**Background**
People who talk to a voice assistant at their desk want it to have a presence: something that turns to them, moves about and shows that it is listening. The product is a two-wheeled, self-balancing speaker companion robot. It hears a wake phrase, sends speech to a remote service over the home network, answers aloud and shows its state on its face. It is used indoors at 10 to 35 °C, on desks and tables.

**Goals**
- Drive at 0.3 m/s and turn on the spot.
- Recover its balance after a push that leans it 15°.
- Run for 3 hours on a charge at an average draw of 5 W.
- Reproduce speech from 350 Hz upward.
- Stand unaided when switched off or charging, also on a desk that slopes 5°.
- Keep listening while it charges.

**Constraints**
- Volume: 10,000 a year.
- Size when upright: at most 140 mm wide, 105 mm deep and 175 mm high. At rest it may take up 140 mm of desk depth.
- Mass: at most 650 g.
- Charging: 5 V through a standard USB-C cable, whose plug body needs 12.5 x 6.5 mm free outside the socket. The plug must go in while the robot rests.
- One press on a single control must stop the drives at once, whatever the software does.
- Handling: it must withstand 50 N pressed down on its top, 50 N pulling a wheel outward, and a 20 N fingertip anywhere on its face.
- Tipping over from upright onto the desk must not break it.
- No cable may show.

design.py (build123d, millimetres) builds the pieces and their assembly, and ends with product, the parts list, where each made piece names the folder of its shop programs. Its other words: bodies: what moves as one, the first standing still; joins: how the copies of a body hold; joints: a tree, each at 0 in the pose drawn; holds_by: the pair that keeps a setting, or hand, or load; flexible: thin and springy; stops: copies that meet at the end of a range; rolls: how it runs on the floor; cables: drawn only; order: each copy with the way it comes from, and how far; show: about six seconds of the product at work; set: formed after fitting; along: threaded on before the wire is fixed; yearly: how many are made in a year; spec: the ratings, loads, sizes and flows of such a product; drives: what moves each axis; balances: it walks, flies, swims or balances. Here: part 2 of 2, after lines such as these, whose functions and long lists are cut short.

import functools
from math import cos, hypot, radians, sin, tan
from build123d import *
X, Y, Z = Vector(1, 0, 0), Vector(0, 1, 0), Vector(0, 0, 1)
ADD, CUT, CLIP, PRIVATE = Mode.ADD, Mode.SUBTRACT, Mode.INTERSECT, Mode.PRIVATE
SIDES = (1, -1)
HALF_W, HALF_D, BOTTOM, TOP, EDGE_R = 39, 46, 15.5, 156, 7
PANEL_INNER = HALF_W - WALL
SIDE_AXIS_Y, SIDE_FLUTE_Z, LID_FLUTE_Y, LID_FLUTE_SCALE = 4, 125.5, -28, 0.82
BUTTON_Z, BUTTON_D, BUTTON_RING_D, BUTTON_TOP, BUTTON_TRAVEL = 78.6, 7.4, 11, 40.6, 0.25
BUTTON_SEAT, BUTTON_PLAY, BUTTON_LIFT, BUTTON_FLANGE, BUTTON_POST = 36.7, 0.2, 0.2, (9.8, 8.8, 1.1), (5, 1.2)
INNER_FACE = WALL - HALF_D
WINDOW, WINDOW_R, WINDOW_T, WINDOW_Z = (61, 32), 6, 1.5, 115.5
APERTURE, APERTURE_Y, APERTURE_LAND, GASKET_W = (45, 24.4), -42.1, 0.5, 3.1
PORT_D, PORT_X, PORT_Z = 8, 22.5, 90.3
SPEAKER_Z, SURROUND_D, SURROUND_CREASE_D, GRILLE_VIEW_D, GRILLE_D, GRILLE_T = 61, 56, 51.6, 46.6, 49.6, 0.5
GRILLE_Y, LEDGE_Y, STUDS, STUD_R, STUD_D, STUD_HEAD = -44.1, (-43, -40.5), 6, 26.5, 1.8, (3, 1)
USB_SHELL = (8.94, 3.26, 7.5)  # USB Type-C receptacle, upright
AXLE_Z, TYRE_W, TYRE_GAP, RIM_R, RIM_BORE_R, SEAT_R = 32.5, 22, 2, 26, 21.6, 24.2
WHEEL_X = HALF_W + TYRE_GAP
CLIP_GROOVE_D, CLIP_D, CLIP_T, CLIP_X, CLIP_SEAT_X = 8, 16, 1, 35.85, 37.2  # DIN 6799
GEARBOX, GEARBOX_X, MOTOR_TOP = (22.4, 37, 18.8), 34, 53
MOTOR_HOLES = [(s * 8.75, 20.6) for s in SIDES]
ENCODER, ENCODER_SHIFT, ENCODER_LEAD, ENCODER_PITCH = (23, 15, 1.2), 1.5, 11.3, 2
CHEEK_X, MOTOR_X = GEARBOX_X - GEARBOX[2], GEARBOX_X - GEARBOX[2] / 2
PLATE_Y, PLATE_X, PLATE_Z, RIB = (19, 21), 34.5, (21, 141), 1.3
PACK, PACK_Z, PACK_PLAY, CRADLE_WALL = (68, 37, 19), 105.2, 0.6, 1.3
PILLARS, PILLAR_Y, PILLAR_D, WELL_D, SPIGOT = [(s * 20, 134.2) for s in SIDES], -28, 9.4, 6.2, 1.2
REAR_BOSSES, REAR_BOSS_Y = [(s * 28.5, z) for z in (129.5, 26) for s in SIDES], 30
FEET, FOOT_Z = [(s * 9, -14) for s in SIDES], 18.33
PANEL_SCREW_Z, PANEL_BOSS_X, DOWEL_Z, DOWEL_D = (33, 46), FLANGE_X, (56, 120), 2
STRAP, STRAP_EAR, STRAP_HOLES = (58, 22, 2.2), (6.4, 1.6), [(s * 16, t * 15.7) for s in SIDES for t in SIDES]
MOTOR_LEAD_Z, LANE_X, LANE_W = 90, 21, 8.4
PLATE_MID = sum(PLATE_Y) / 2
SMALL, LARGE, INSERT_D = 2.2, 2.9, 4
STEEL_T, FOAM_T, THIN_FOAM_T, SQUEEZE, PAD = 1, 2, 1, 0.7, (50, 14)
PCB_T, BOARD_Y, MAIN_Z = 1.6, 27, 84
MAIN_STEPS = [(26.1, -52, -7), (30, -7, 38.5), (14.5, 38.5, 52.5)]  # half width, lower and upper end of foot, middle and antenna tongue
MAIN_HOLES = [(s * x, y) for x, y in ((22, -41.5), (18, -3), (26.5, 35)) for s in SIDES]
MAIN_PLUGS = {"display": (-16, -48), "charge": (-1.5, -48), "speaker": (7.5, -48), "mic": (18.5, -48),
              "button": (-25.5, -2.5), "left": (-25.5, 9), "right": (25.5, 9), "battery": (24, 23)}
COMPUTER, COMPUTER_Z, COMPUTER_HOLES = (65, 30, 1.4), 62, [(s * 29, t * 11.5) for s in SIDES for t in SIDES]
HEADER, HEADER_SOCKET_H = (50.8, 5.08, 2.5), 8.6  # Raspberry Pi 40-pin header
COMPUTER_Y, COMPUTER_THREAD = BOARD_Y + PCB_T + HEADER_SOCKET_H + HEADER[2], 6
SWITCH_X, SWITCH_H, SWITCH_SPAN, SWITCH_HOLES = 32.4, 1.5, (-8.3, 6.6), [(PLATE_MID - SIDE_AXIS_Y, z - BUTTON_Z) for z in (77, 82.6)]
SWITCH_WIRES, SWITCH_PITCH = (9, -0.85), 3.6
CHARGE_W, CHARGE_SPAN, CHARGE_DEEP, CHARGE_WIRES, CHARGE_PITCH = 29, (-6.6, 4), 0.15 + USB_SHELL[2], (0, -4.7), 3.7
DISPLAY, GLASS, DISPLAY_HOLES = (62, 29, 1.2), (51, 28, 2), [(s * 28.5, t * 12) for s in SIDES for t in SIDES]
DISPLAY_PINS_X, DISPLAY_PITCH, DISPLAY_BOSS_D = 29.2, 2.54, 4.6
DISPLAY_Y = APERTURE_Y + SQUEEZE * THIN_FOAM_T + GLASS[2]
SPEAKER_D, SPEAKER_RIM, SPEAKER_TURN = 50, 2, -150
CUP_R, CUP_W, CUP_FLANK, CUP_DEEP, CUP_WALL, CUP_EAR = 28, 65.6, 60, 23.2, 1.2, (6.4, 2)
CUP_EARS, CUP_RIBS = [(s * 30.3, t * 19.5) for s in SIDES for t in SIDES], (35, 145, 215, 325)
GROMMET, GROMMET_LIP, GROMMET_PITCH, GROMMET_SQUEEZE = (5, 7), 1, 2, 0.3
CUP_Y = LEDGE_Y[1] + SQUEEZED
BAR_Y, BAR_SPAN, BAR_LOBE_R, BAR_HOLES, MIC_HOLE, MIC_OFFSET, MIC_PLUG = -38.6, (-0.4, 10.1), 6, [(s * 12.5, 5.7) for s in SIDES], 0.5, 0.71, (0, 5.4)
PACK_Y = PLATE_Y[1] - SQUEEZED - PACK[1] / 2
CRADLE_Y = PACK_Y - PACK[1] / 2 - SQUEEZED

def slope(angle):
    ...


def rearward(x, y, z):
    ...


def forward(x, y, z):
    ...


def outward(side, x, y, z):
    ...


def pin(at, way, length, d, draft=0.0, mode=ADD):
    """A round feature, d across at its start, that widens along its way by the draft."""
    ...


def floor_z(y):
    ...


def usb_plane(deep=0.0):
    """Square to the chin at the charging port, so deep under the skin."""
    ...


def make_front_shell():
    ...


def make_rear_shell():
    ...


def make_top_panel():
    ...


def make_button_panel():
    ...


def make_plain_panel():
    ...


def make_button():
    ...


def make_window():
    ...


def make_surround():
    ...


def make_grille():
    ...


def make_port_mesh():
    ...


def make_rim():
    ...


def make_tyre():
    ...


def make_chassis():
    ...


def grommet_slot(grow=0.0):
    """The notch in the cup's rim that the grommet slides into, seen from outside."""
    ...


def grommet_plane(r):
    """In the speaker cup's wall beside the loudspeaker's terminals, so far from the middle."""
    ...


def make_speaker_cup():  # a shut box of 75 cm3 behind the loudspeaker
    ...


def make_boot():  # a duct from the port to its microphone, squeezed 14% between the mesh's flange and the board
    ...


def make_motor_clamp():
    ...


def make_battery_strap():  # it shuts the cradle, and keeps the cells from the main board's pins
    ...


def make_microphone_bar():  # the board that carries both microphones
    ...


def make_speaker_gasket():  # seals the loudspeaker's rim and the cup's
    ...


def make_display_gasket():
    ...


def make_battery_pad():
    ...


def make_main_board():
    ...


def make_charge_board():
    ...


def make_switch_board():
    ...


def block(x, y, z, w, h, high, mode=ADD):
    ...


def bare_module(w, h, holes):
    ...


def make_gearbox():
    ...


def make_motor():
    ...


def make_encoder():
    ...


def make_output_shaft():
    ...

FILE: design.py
def make_speaker():
    r = SPEAKER_D / 2
    with BuildPart() as part:
        with BuildSketch(Plane.XZ):
            Polygon((0, 2.5), (2.5, 2.5), (5, 3.4), (6.5, 5), (17.5, 1.4), (19, 0), (20.5, 1), (21.5, 1), (21.5, 0), (r, 0), (r, SPEAKER_RIM), (r - 2.6, SPEAKER_RIM), (r - 3.5, 4.5), (12, 9), (12, 16), (11, 17), (0, 17), align=None)
        revolve(axis=Axis.Z)
        block(0, 16.5, 5.5, 10, 4, 3)  # terminal strip
    return part.part


def make_display():
    pins = [((-DISPLAY_PINS_X, (k - 3.5) * DISPLAY_PITCH), 1) for k in range(8)]  # the lead is soldered into the module's own row of holes
    with BuildPart() as part:
        extrude(bare_module(*DISPLAY[:2], [*pins, *[(p, 2.3) for p in DISPLAY_HOLES]]), DISPLAY[2])
        block(0, 0, -GLASS[2], *GLASS)
    return part.part


def make_microphone():
    with BuildPart() as part:
        block(0, MIC_OFFSET, 0, 2.65, 3.5, 1)
        pin((0, 0, 0), Z, 0.3, 0.4, mode=CUT)  # sound inlet
    return part.part


def make_computer():
    t = COMPUTER[2]
    with BuildPart() as part:
        extrude(bare_module(*COMPUTER[:2], [(p, 2.75) for p in COMPUTER_HOLES]), -t)
        block(-5, -1, 0, 15, 15, 1.3)  # processor
        block(12, -1, 0, 12, 12, 1.6)  # radio
        block(-27.5, 1.5, 0, 14, 11.5, 1.4)  # card in its slot
        for x, w, high in ((-20, 11, 3.2), (9, 7.5, 2.6), (21.5, 7.5, 2.6)):
            block(x, -12.2, 0, w, 5.6, high)
        block(0, COMPUTER_HOLES[0][1], 0, *HEADER)  # its pins stand in the main board's socket
    return part.part


def make_battery():
    r = PACK[2] / 2
    with BuildPart() as part:
        for side in SIDES:
            pin((1 - PACK[0] / 2, side * (PACK[1] / 2 - r), 0), X, PACK[0] - 2, PACK[2])
        for side in SIDES:  # end caps over the tabs
            with BuildSketch(Plane.YZ.offset(side * PACK[0] / 2)):
                SlotOverall(PACK[1] - 0.6, PACK[2] - 0.6)
            extrude(amount=-side * 1.2)
        Box(PACK[0] - 8, 9, PACK[2] - 1.5)  # protection board between the cells
    return part.part


def make_usb_socket():
    with BuildPart() as part:
        with BuildSketch():
            SlotOverall(*USB_SHELL[:2])
        extrude(amount=USB_SHELL[2])
        with BuildSketch(Plane.XY.offset(1.3)):
            SlotOverall(8.34, 2.56)
        extrude(amount=USB_SHELL[2], mode=CUT)
    return part.part


def make_usb_tongue():
    with BuildPart() as part:
        with BuildSketch(Plane.XY.offset(1.3)):
            SlotOverall(8.34, 2.56)
        extrude(amount=1.5)
        block(0, 0, 2.8, 6.69, 0.7, 3.9)
    return part.part


def make_switch():
    with BuildPart() as part:
        block(0, 0, 0, 5.2, 5.2, 1.1)
        pin((0, 0, 0.3), Z, 0.65, 3.4, mode=CUT)
        pin((0, 0, 0.3), Z, 1, 2.1, mode=CUT)
    return part.part


def make_switch_plunger():
    with BuildPart() as part:
        pin((0, 0, 0.3 + BUTTON_TRAVEL), Z, 0.65 - BUTTON_TRAVEL, 3.3)
        pin((0, 0, 0.9), Z, SWITCH_H - 0.9, 2)
    return part.part


def make_plug(ways, pitch=2.0):
    """A JST plug, PH at a pitch of 2 and XH at 2.5, about its pins on the board's face."""
    deep, high, shift = (3, 5.7, -0.55) if pitch == 2 else (4.2, 7.1, -0.53)
    with BuildPart() as part:
        block(0, shift, 0.82, ways * pitch + 0.4, deep, high - 0.82)
        block(0, shift, high, ways * pitch + 1.9, deep + 1.4, 1)
        with BuildSketch():
            with GridLocations(pitch, 1, ways, 1):
                Circle(0.28 * pitch)
        extrude(amount=high + 1, mode=CUT)
    return part.part


def make_tapping_screw(d, length):
    with BuildPart() as part:
        with BuildSketch(Plane.XZ):
            Polygon((0, -length), (0.1 * d, -length), (d / 2, 0.8 * d - length), (d / 2, 0), (0.95 * d, 0), (0.95 * d, 0.48 * d), (0.63 * d, 0.83 * d), (0, 0.83 * d), align=None)
        revolve(axis=Axis.Z)
        for w, h in ((d, 0.22 * d), (0.22 * d, d)):
            block(0, 0, 0.35 * d, w, h, d, CUT)
    return part.part


def make_socket_screw(outline, top):
    with BuildPart() as part:
        with BuildSketch(Plane.XZ):
            Polygon(*outline, align=None)
        revolve(axis=Axis.Z)
        with BuildSketch(Plane.XY.offset(top)):
            RegularPolygon(1, 6, major_radius=False)
        extrude(amount=-1.1, mode=CUT)
    return part.part


def make_motor_screw():
    return make_socket_screw([(0, -25), (1.5, -25), (1.5, 0), (2.85, 0), (2.85, 0.3), (2.3, 1.1), (1.25, 1.65), (0, 1.65)], 1.65)


def make_floor_screw():
    return make_socket_screw([(0, -8), (1.5, -8), (1.5, -1.86), (3.36, 0), (0, 0)], 0)


def make_insert():
    with BuildPart() as part:
        pin((0, 0, 0), -Z, 4, INSERT_D)
        pin((0, 0, 0), -Z, 4, 3, mode=CUT)
    return part.part


def make_clip():
    with BuildPart() as part:
        with BuildSketch():
            Circle(CLIP_D / 2)
            Circle(CLIP_GROOVE_D / 2, mode=CUT)
            Rectangle(CLIP_D, 0.85 * CLIP_GROOVE_D, align=(Align.MIN, Align.CENTER), mode=CUT)
        extrude(amount=CLIP_T)
    return part.part


def make_grommet():
    with BuildPart() as part:
        extrude(grommet_slot(GROMMET_SQUEEZE), CUP_WALL, dir=Z)
        for z, way in ((0, -Z), (CUP_WALL, Z)):
            extrude(Pos(0, 0, z) * grommet_slot(GROMMET_LIP), GROMMET_LIP, dir=way)
        for side in SIDES:
            pin((side * GROMMET_PITCH / 2, GROMMET[1], -GROMMET_LIP), Z, CUP_WALL + 2 * GROMMET_LIP, 1, mode=CUT)
    return part.part


if __name__ == "__main__":
    short, small, large = make_tapping_screw(SMALL, 5), make_tapping_screw(SMALL, 6.5), make_tapping_screw(LARGE, 9.5)
    gearbox, motor, shaft, motor_screw, floor_screw, insert = make_gearbox(), make_motor(), make_output_shaft(), make_motor_screw(), make_floor_screw(), make_insert()
    here = Location()
    drive = [Location(outward(s, GEARBOX_X, 0, AXLE_Z)) for s in SIDES]
    main_at, computer_at = Location(rearward(0, BOARD_Y, MAIN_Z)), Location(forward(0, COMPUTER_Y, COMPUTER_Z))
    display_at, cup_at = Location(rearward(0, DISPLAY_Y, WINDOW_Z)), Location(rearward(0, CUP_Y, SPEAKER_Z))
    bar_at, strap_at = Location(rearward(0, BAR_Y, PORT_Z)), Location(rearward(0, PLATE_Y[1], PACK_Z))
    charge_at, switch_at = Location(usb_plane(CHARGE_DEEP + PCB_T)), Location(outward(1, SWITCH_X, SIDE_AXIS_Y, BUTTON_Z))
    socket_at = {name: main_at * Pos(x, y, PCB_T) * Rot(0, 0, 0 if y < MAIN_STEPS[0][2] else 90) for name, (x, y) in MAIN_PLUGS.items()}
    assembly = Compound(children=[
        here * make_chassis(),  # Chassis-1
        here * make_front_shell(),  # Front shell-1
        here * make_rear_shell(),  # Rear shell-1
        here * make_top_panel(),  # Top panel-1
        here * make_button_panel(),  # Button panel-1
        here * make_plain_panel(),  # Plain panel-1
        Location(outward(1, BUTTON_SEAT, SIDE_AXIS_Y, BUTTON_Z)) * make_button(),  # Button-1
        here * make_window(),  # Window-1
        here * make_surround(),  # Surround-1
        Location(forward(0, GRILLE_Y, SPEAKER_Z)) * make_grille(),  # Grille-1
        *[Location(forward(s * PORT_X, INNER_FACE, PORT_Z)) * make_port_mesh() for s in SIDES],  # Port mesh
        *[Location(outward(s, WHEEL_X, 0, AXLE_Z)) * make_rim() for s in SIDES],  # Rim
        *[Location(outward(1, x, 0, AXLE_Z)) * make_tyre() for x in (WHEEL_X, -WHEEL_X - TYRE_W)],  # Tyre
        *[Location(outward(s, CLIP_X, 0, AXLE_Z)) * Rot(0, 0, 90) * make_clip() for s in SIDES],  # Wheel clip
        *[at * gearbox for at in drive],  # Gearbox
        *[at * motor for at in drive],  # Motor
        *[Location(Plane((s * MOTOR_X, 0, AXLE_Z + MOTOR_TOP), x_dir=Y, z_dir=Z)) * make_encoder() for s in SIDES],  # Encoder
        *[at * shaft for at in drive],  # Output shaft
        *[at * make_motor_clamp() for at in drive],  # Motor clamp
        *[at * Pos(x, y, STEEL_T) * motor_screw for at in drive for x, y in MOTOR_HOLES],  # Motor screw
        *[at * Pos(x, y, -GEARBOX[2]) * insert for at in drive for x, y in MOTOR_HOLES],  # Insert
        *[Location(Plane((x, y, FOOT_Z), z_dir=-Z)) * insert for x, y in FEET],  # Insert
        *[Location(Plane((x, y, floor_z(y)), z_dir=-Z)) * floor_screw for x, y in FEET],  # Floor screw
        Pos(0, PACK_Y, PACK_Z) * make_battery(),  # Battery-1
        *[Location(at) * make_battery_pad() for at in (rearward(0, CRADLE_Y, PACK_Z), forward(0, PLATE_Y[1], PACK_Z))],  # Battery pad
        strap_at * make_battery_strap(),  # Battery strap-1
        main_at * make_main_board(),  # Main board-1
        computer_at * make_computer(),  # Voice computer-1
        switch_at * make_switch_board(),  # Switch board-1
        switch_at * Pos(0, 0, PCB_T) * make_switch(),  # Switch-1
        switch_at * Pos(0, 0, PCB_T) * make_switch_plunger(),  # Switch plunger-1
        charge_at * make_charge_board(),  # Charge board-1
        charge_at * Pos(0, 0, PCB_T) * make_usb_socket(),  # USB socket-1
        charge_at * Pos(0, 0, PCB_T) * make_usb_tongue(),  # USB tongue-1
        Location(rearward(0, APERTURE_Y, WINDOW_Z)) * make_display_gasket(),  # Display gasket-1
        display_at * make_display(),  # Display-1
        *[Location(rearward(s * PORT_X, INNER_FACE, PORT_Z)) * make_boot() for s in SIDES],  # Boot
        bar_at * make_microphone_bar(),  # Microphone bar-1
        *[bar_at * Pos(s * PORT_X, 0, PCB_T) * make_microphone() for s in SIDES],  # Microphone
        Location(rearward(0, LEDGE_Y[1], SPEAKER_Z)) * make_speaker_gasket(),  # Speaker gasket-1
        cup_at * Rot(0, 0, SPEAKER_TURN) * make_speaker(),  # Speaker-1
        cup_at * make_speaker_cup(),  # Speaker cup-1
        cup_at * Location(grommet_plane(CUP_R - CUP_WALL - 0.05)) * make_grommet(),  # Grommet-1
        socket_at["battery"] * make_plug(3, 2.5),  # Battery plug-1
        socket_at["speaker"] * make_plug(2, 2.5),  # Speaker plug-1
        socket_at["button"] * make_plug(2),  # Button plug-1
        socket_at["charge"] * make_plug(3),  # Charge plug-1
        *[at * make_plug(5) for at in (socket_at["mic"], bar_at * Pos(*MIC_PLUG, PCB_T))],  # Module plug
        *[socket_at[name] * make_plug(6) for name in ("left", "right")],  # Motor plug
        socket_at["display"] * make_plug(8),  # Display plug-1
        *[switch_at * Pos(x, y, PCB_T) * small for x, y in SWITCH_HOLES],  # Small screw
        *[strap_at * Pos(x, y, STRAP_EAR[1]) * small for x, y in STRAP_HOLES],  # Small screw
        *[main_at * Pos(x, y, PCB_T) * small for x, y in MAIN_HOLES],  # Small screw
        *[Location(rearward(x, COMPUTER_Y + COMPUTER[2], COMPUTER_Z + z)) * small for x, z in COMPUTER_HOLES],  # Small screw
        *[Location(outward(s, HALF_W - 2, PLATE_MID, z)) * small for s in SIDES for z in PANEL_SCREW_Z],  # Small screw
        *[bar_at * Pos(x, y, PCB_T) * small for x, y in BAR_HOLES],  # Small screw
        *[cup_at * Pos(x, y, CUP_EAR[1]) * small for x, y in CUP_EARS],  # Small screw
        *[display_at * Pos(x, y, DISPLAY[2]) * short for x, y in DISPLAY_HOLES],  # Display screw
        *[Location(rearward(x, PILLAR_Y + 2, z)) * large for x, z in PILLARS],  # Shell screw
        *[Location(rearward(x, REAR_BOSS_Y + 2, z)) * large for x, z in REAR_BOSSES],  # Shell screw
    ])


def copies(name, first, last):
    return [f"{name}-{k}" for k in range(first, last + 1)]


def put(names, way, travel):
    return {"put": [names] if isinstance(names, str) else names, "from": list(way), "travel": travel}


def wire(d, colour, corners):
    """A wire along straight runs, bent to 3.2 diameters at each corner."""
    runs = [(b - a).normalized() for a, b in zip(corners, corners[1:])]
    stations = [(corners[0], runs[0])]
    for corner, before, after in zip(corners[1:], runs, runs[1:]):
        reach = 3.2 * d * slope(before.get_angle(after) / 2)
        stations += [(corner - before * reach, before), (corner + after * reach, after)]
    stations.append((corners[-1], runs[-1]))
    return {"d": d, "finish": f"{colour} plastic", "through": [["body", *[[round(v, 2) for v in vector] for vector in station]] for station in stations]}


def lead(d, colours, *way):
    """Wires side by side. Each corner of the way is its middle, and the step from one wire to the next."""
    return [wire(d, colour, [Vector(at) + Vector(step) * (k - (len(colours) - 1) / 2) for at, step in way]) for k, colour in enumerate(colours)]


def harness():
    red, black, yellow, green, blue, white, grey, violet = "#c0281e", "#161616", "#e0b810", "#1f8a3c", "#2255c0", "#f0f0f0", "#808080", "#7a3fb0"
    at = {name: (-x, MAIN_Z + y) for name, (x, y) in MAIN_PLUGS.items()}
    over, high_over, edge = BOARD_Y + 11.5, BOARD_Y + 13.5, MAIN_STEPS[1][0] + 2.5  # lanes over the PH and the XH plugs, and round the main board's edge
    behind, floor, rise, over_cup = CUP_Y + CUP_DEEP + 1.6, FOOT_Z + 1.6, 27, MOTOR_LEAD_Z + 0.5  # lanes behind the speaker cup, along the floor to where they rise, and over the cup

    def down_to(name, step, y=over):
        x, z = at[name]
        return ((x, y, z), step), ((x, y - 5.5, z), step)

    def up_to(name, x, step, pitch, y=over):
        """From the floor, up through the heel and into a socket on the main board's lower edge."""
        to = at[name][0]
        return ((x, rise, floor), step), (((x + 3 * to) / 4, y - 0.7, at[name][1] - 6), (step + pitch) / 2), *down_to(name, pitch, y)

    charger, cup, fan_y, mic_z = usb_plane(CHARGE_DEEP + PCB_T), rearward(0, CUP_Y, SPEAKER_Z), DISPLAY_Y + 5.4, PORT_Z + MIC_PLUG[1]
    terminal, outlet = [cup.from_local_coords(grommet_plane(r).from_local_coords((0, GROMMET[1]))) for r in (18.3, CUP_R + 5)]
    across, mic_x, speaker_x = (cup.from_local_coords(grommet_plane(0).x_dir) - cup.origin) * -GROMMET_PITCH, -LANE_X - 1.4, 2.6 - LANE_X
    pad_y, pad_z, beside, fan = SIDE_AXIS_Y + SWITCH_WIRES[0], BUTTON_Z + SWITCH_WIRES[1], PANEL_INNER - 0.8, Vector(0.9, 0.9, 0)
    between = BUTTON_Z + sum(z for _, z in SWITCH_HOLES) / 2  # the button's lead passes between the heads of the switch board's screws
    wires = [
        *lead(1.3, (red, yellow, black), ((-edge, PACK_Y + PACK[1] / 2 - 0.2, PACK_Z), Z * 1.5), ((-edge, high_over, PACK_Z), Z * 1.5), *down_to("battery", Z * 2.5, high_over)),
        *lead(1, (black, yellow, red), (charger.from_local_coords((*CHARGE_WIRES, 0.8)), X * CHARGE_PITCH), (charger.from_local_coords((*CHARGE_WIRES, -3.4)), X * CHARGE_PITCH),
              ((0, -17.5, floor), X * 1.2), *up_to("charge", 0, X * 1.2, X * 2)),
        *lead(0.8, (white, black), ((SWITCH_X + 0.9, pad_y, pad_z), Z * SWITCH_PITCH), ((beside, pad_y, pad_z), Z * SWITCH_PITCH), ((beside, pad_y + 4.4, between), Z), ((beside, BOARD_Y, between), Z),
              ((edge + 1, over, at["button"][1]), Z * 2), *down_to("button", Z * 2)),
        *lead(0.8, (black, red, green, yellow, blue, white, grey, violet), ((DISPLAY_PINS_X, DISPLAY_Y + 0.4, WINDOW_Z), Z * DISPLAY_PITCH), ((DISPLAY_PINS_X, fan_y, WINDOW_Z), Z * DISPLAY_PITCH),
              ((LANE_X - 0.5, fan_y, WINDOW_Z), (-0.9, 0, DISPLAY_PITCH)), ((LANE_X, fan_y, over_cup), X * -0.9), ((LANE_X, behind, over_cup), X * -0.9), ((LANE_X, behind, floor), X * -0.9),
              *up_to("display", LANE_X - 1, X * -0.9, X * -2)),
        *lead(0.8, (blue, red, black, green, white), ((0, BAR_Y + 6.1, mic_z), X * 2), ((0, BAR_Y + 13, mic_z), (2, 0.9, 0)), ((mic_x, BAR_Y + 13, mic_z), fan), ((mic_x, BAR_Y + 13, over_cup), fan),
              ((mic_x, behind, over_cup), X * 0.9), ((mic_x, behind, floor), X * 0.9), *up_to("mic", -LANE_X, X * 0.9, X * 2)),
        *lead(1, (black, red), (terminal, across), (outlet, across), ((speaker_x, -19, floor), X * 1.1), *up_to("speaker", speaker_x + 1.4, X * 1.1, X * 2.5, high_over - 0.5)),
    ]
    for s, name, turn_z in zip(SIDES, ("left", "right"), (MOTOR_LEAD_Z, MOTOR_LEAD_Z + 2)):
        row = X * ENCODER_PITCH  # both encoders lie the same way round, and so do their leads
        wires += lead(0.9, (white, red, yellow, green, black, blue), ((s * MOTOR_X, ENCODER_LEAD, AXLE_Z + MOTOR_TOP + 0.2), row), ((s * MOTOR_X, ENCODER_LEAD, turn_z), row),
                      ((s * edge, PLATE_Y[0] - 2, MOTOR_LEAD_Z), Z), ((s * edge, PLATE_Y[1] + 2, MOTOR_LEAD_Z), Z), ((s * edge, over, at[name][1]), Z * 2), *down_to(name, Z * 2))
    return wires


WHITE, GEARMOTOR = "#dcdcdc plastic", "DC gear motor, TT pattern with steel shaft and encoder, no nose tab, 1:48, 6 V 1.2 A stall, 200 rpm, 0.08 N m"
TACT, USB = "tactile switch SKQG 5.2 x 5.2 x 1.5, 3.4 N, 12 V 50 mA, with return spring", "USB-C socket, upright, 5 V 3 A"
INWARD = -usb_plane().z_dir

product = {
    "name": "Two-wheeled speaker companion robot",
    "yearly": 10000,
    "pieces": {
        "Front shell": {"folder": "front_shell", "material": "ABS", "finish": WHITE},
        "Rear shell": {"folder": "rear_shell", "material": "ABS", "finish": WHITE},
        "Top panel": {"folder": "top_panel", "material": "ABS", "finish": WHITE},
        "Button panel": {"folder": "button_panel", "material": "ABS", "finish": WHITE},
        "Plain panel": {"folder": "plain_panel", "material": "ABS", "finish": WHITE},
        "Button": {"folder": "button", "material": "ABS", "finish": WHITE},
        "Window": {"folder": "window", "material": "acrylic", "finish": "#1c1c1e plastic"},
        "Surround": {"folder": "surround", "material": "ABS", "finish": WHITE, "set": True},
        "Grille": {"folder": "grille", "material": "stainless spring steel 301", "finish": "#bdbdbd paint"},
        "Port mesh": {"folder": "port_mesh", "material": "steel DC01", "finish": "blackened steel"},
        "Rim": {"folder": "rim", "material": "ABS", "finish": WHITE},
        "Tyre": {"folder": "tyre", "material": "rubber NR", "finish": "#333333 rubber"},
        "Chassis": {"folder": "chassis", "material": "PC-ABS", "finish": "dark grey plastic"},
        "Speaker cup": {"folder": "speaker_cup", "material": "ABS", "finish": "black plastic"},
        "Boot": {"folder": "boot", "material": "silicone", "finish": "black rubber"},
        "Motor clamp": {"folder": "motor_clamp", "material": "steel DC01", "finish": "zinc steel"},
        "Battery strap": {"folder": "battery_strap", "material": "PC-ABS", "finish": "dark grey plastic"},
        "Microphone bar": {"folder": "microphone_bar", "material": "FR4", "finish": "green plastic"},
        "Speaker gasket": {"folder": "speaker_gasket", "material": "foam", "finish": "black foam"},
        "Display gasket": {"folder": "display_gasket", "material": "foam", "finish": "black foam"},
        "Battery pad": {"folder": "battery_pad", "material": "foam", "finish": "black foam"},
        "Main board": {"folder": "main_board", "material": "FR4", "finish": "green plastic"},
        "Charge board": {"folder": "charge_board", "material": "FR4", "finish": "green plastic"},
        "Switch board": {"folder": "switch_board", "material": "FR4", "finish": "green plastic"},
        "Gearbox": {"bought": GEARMOTOR, "material": "ABS", "finish": "#f2c40f plastic", "grams": 12},
        "Motor": {"bought": GEARMOTOR, "material": "steel DC01", "finish": "zinc steel", "grams": 17},
        "Encoder": {"bought": "two-channel Hall encoder with six-wire lead, 3.3 V, sold on the TT gear unit", "finish": "#1d7a3c plastic", "grams": 2},
        "Output shaft": {"bought": GEARMOTOR, "material": "steel C45", "finish": "steel", "grams": 5},
        "Battery": {"bought": "Li-ion battery pack 2S 18650, 7.4 V 2600 mAh, with protection, balancer and thermistor", "finish": "#2563c9 plastic", "grams": 100},
        "Speaker": {"bought": "loudspeaker 50 mm with lead, 4 ohm 3 W", "finish": "black plastic", "grams": 35},
        "Display": {"bought": "IPS display module 1.9 inch 320 x 170, SPI, 3.3 V 0.15 W", "finish": "black plastic", "grams": 11},
        "Microphone": {"bought": "I2S MEMS microphone ICS-43434, bottom port, 3.3 V", "finish": "stainless steel", "grams": 0.03},
        "Voice computer": {"bought": "single-board computer 65 x 30 with 40-pin header (Raspberry Pi Zero 2 WH), 5 V 1.5 W", "finish": "#1d7a3c plastic", "grams": 13},
        "USB socket": {"bought": USB, "material": "stainless steel 304", "finish": "stainless steel", "grams": 0.6},
        "USB tongue": {"bought": USB, "finish": "black plastic", "grams": 0.2},
        "Switch": {"bought": TACT, "finish": "stainless steel", "grams": 0.1},
        "Switch plunger": {"bought": TACT, "finish": "brass", "grams": 0.02},
        "Grommet": {"bought": "split slide-in cable grommet for a 5 mm notch, seals two wires of 1 mm", "material": "rubber", "finish": "black rubber", "grams": 0.2},
        **{f"{name} plug": {"bought": f"cable plug JST XHP-{ways}, 3 A", "finish": "white plastic", "grams": 0.1 * ways} for name, ways in (("Speaker", 2), ("Battery", 3))},
        **{f"{name} plug": {"bought": f"cable plug JST PHR-{ways}, 2 A", "finish": "white plastic", "grams": 0.06 * ways}
           for name, ways in (("Button", 2), ("Charge", 3), ("Module", 5), ("Motor", 6), ("Display", 8))},
        "Wheel clip": {"bought": "DIN6799 8", "flexible": True},
        # Both kinds of M3 screw have a nylon locking patch, which their names leave out
        "Motor screw": {"bought": "ISO7380 M3x25"},
        "Floor screw": {"bought": "ISO10642 M3x8"},
        "Insert": {"bought": "INSERT M3x4"},
        "Display screw": {"bought": "TAPPING 2.2x5"},
        "Small screw": {"bought": "TAPPING 2.2x6.5"},
        "Shell screw": {"bought": "TAPPING 2.9x9.5"},
    },
    "bodies": {"body": ["Chassis-1"], **{f"{name} wheel": [f"Output shaft-{k}", f"Rim-{k}", f"Tyre-{k}", f"Wheel clip-{k}"] for k, name in ((1, "left"), (2, "right"))},
               "button": ["Button-1", "Switch plunger-1"]},
    # Window, gaskets and pads are self-adhesive. The plugs hold by the friction locks of the boards' sockets.
    "joins": [
        *[[f"Rim-{k}", f"Output shaft-{k}", "press"] for k in (1, 2)],
        *[[f"Wheel clip-{k}", f"Rim-{k}", "snap"] for k in (1, 2)],
        *[[f"Tyre-{k}", f"Rim-{k}", "press"] for k in (1, 2)],
        *[[f"Insert-{k}", "Chassis-1", "press"] for k in range(1, 7)],
        ["Window-1", "Front shell-1", "glue"], ["Surround-1", "Front shell-1", "stake"],
        ["Display gasket-1", "Front shell-1", "glue"], ["Speaker gasket-1", "Front shell-1", "glue"],
        ["Battery pad-1", "Chassis-1", "glue"], ["Battery pad-2", "Battery strap-1", "glue"],
        *[[f"Microphone-{k}", "Microphone bar-1", "solder"] for k in (1, 2)],
        *[[f"Encoder-{k}", f"Motor-{k}", "solder"] for k in (1, 2)],
        ["USB socket-1", "Charge board-1", "solder"], ["Switch-1", "Switch board-1", "solder"],
    ],
    # The switch's dome returns the button.
    "joints": [
        {"name": "left wheel", "type": "hinge", "on": "body", "moves": "left wheel", "at": [WHEEL_X, 0, AXLE_Z], "axis": [1, 0, 0]},
        {"name": "right wheel", "type": "hinge", "on": "body", "moves": "right wheel", "at": [-WHEEL_X, 0, AXLE_Z], "axis": [1, 0, 0]},
        {"name": "button", "type": "slide", "on": "body", "moves": "button", "at": [HALF_W, SIDE_AXIS_Y, BUTTON_Z], "axis": [-1, 0, 0], "range": [0, BUTTON_TRAVEL], "holds_by": "hand"},
    ],
    "stops": [{"joint": "button", "at": at, "between": ["Switch plunger-1", "Switch-1"]} for at in (0, BUTTON_TRAVEL)],
    "drives": [{"joint": f"{name} wheel", "by": [f"Gearbox-{k}", f"Output shaft-{k}"], "rated": 0.03, "peak": 0.08, "speed": 1200, "brake": False} for k, name in ((1, "left"), (2, "right"))],
    # Rails: pack 7.4 V, fused at 3 A (VBAT); motors on VM, switched from VBAT by Q1 with a soft start; SYS from the charger U5, which takes it from USB (5 V 1.5 A) or the pack and charges at up to 1 A;
    # 5 V 2 A from SYS by the step-down converter U2; 3.3 V 1 A by the regulator U3. Battery: plus, thermistor and minus to J1. Charge board: VBUS, charge light and ground to J3.
    # Button, to J2: held for 1 s it switches on, and for 4 s off, by the power controller U6 alone; a reset of the controller U1 leaves the power on.
    # Stop: any press, or a charging cable, clears the latch U7, which opens Q1 and puts U4 to sleep until the controller arms it anew.
    # Left and right motor (1.2 A at stall, held to 6 V by the duty cycle): the two bridges of U4 (1.5 A, 2 A peak), which its shunts limit to 1.25 A. J4 and J5 carry motor, 3.3 V and both encoder channels. No brakes.
    # Inertial sensor U8 (3.3 V, I2C) and amplifier U9 (5 V, I2S) are on the main board; the speaker's pair goes to J6.
    # Voice computer: stacked on J8, with 5 V, I2S, SPI, the UART, and the controller's reset and boot pins. Display: 3.3 V and SPI, J9. Both microphones: 3.3 V and I2S, J10.
    "cables": harness(),
    # Switched off or charging, it stands on tyres and heel, leaning back 27 degrees: the heel touches 29 behind the axle and the weight acts at 19.5.
    # The port is then 40 above the floor and points 23 degrees down. Rising from there asks 0.054 N m of each drive at most.
    "balances": True,
    "rolls": {"along": [0, -1, 0], "wheels": [["left wheel", "Tyre-1"], ["right wheel", "Tyre-2"]]},
    "order": [
        {"put": ["Chassis-1"]},
        put(copies("Insert", 1, 2), X, 25), put(copies("Insert", 3, 4), -X, 25), put(copies("Insert", 5, 6), -Z, 12),
        *[step for k, s in enumerate(SIDES, 1) for step in (
            {"group": f"drive {k}", "steps": [{"put": [f"Gearbox-{k}", f"Motor-{k}", f"Output shaft-{k}"]}, put(f"Encoder-{k}", Z, 8)]},
            put(f"@drive {k}", s * X, 30), put(f"Motor clamp-{k}", s * X, 15), put(copies("Motor screw", 2 * k - 1, 2 * k), s * X, 30))],
        {"group": "switch", "steps": [{"put": ["Switch board-1"]}, put(["Switch-1", "Switch plunger-1"], X, 5)]},
        put("@switch", X, 15), put(copies("Small screw", 1, 2), X, 15),
        put("Battery pad-1", Y, 65), put("Battery-1", Y, 65),
        {"group": "strap", "steps": [{"put": ["Battery strap-1"]}, put("Battery pad-2", -Y, 5)]},
        put("@strap", Y, 25), put(copies("Small screw", 3, 6), Y, 30),
        put("Main board-1", Y, 30), put(copies("Small screw", 7, 12), Y, 20), put([*copies("Motor plug", 1, 2), "Button plug-1"], Y, 15),
        put("Voice computer-1", Y, 30), put(copies("Small screw", 13, 16), Y, 15),
        {"group": "button side", "steps": [{"put": ["Button panel-1"]}, put("Button-1", -X, 8)]},
        put("@button side", X, 15), put(copies("Small screw", 17, 18), X, 15),
        put("Plain panel-1", -X, 15), put(copies("Small screw", 19, 20), -X, 15),

        *[step for k, s in enumerate(SIDES, 1) for step in (
            {"group": f"wheel {k}", "steps": [{"put": [f"Rim-{k}"]}, put(f"Tyre-{k}", s * X, 25)]}, put(f"@wheel {k}", s * X, 15), put(f"Wheel clip-{k}", -Z, 25))],
        put("Top panel-1", Z, 25),
        {"group": "face", "steps": [
            {"put": ["Front shell-1"]},
            put("Window-1", -Y, 10), put("Grille-1", -Y, 10), put("Surround-1", -Y, 10),
            {"group": "charger", "steps": [{"put": ["Charge board-1"]}, put(["USB socket-1", "USB tongue-1"], -INWARD, 10)]},
            put("@charger", INWARD, 80),
            put("Display gasket-1", Y, 70), put("Display-1", Y, 70), put(copies("Display screw", 1, 4), Y, 70),
            put("Speaker gasket-1", Y, 70), put(copies("Port mesh", 1, 2), Y, 70), put(copies("Boot", 1, 2), Y, 70),
            {"group": "microphones", "steps": [{"put": ["Microphone bar-1"]}, put(copies("Microphone", 1, 2), Y, 5)]},
            put("@microphones", Y, 70), put(copies("Small screw", 21, 22), Y, 70), put("Module plug-2", Y, 70),
            {"group": "cup", "steps": [{"put": ["Speaker cup-1"]}, put("Grommet-1", -Y, 12), put("Speaker-1", -Y, 20)]},
            put("@cup", Y, 70), put(copies("Small screw", 23, 26), Y, 70)]},
        put("@face", -Y, 85), put(copies("Shell screw", 1, 2), Y, 70), put(copies("Floor screw", 1, 2), -Z, 20),
        put(["Display plug-1", "Charge plug-1", "Speaker plug-1", "Module plug-1", "Battery plug-1"], Y, 15),
        put("Rear shell-1", Y, 35), put(copies("Shell screw", 3, 6), Y, 30),
    ],
    "show": [{"move": {"button": BUTTON_TRAVEL}, "seconds": 0.3}, {"light": True, "seconds": 0.8}, {"move": {"button": 0}, "seconds": 0.2},
             *[{"move": {"roll": to}, "seconds": seconds} for to, seconds in ((-12, 0.4), (8, 0.4), (-20, 0.4), (220, 1.8), (205, 0.4), (0, 1.8))]],
    "spec": {"size": [2 * (WHEEL_X + TYRE_W), 2 * HALF_D, TOP], "grams": 490, "volts": 7.4, "watts": 5, "run_hours": 3},
}
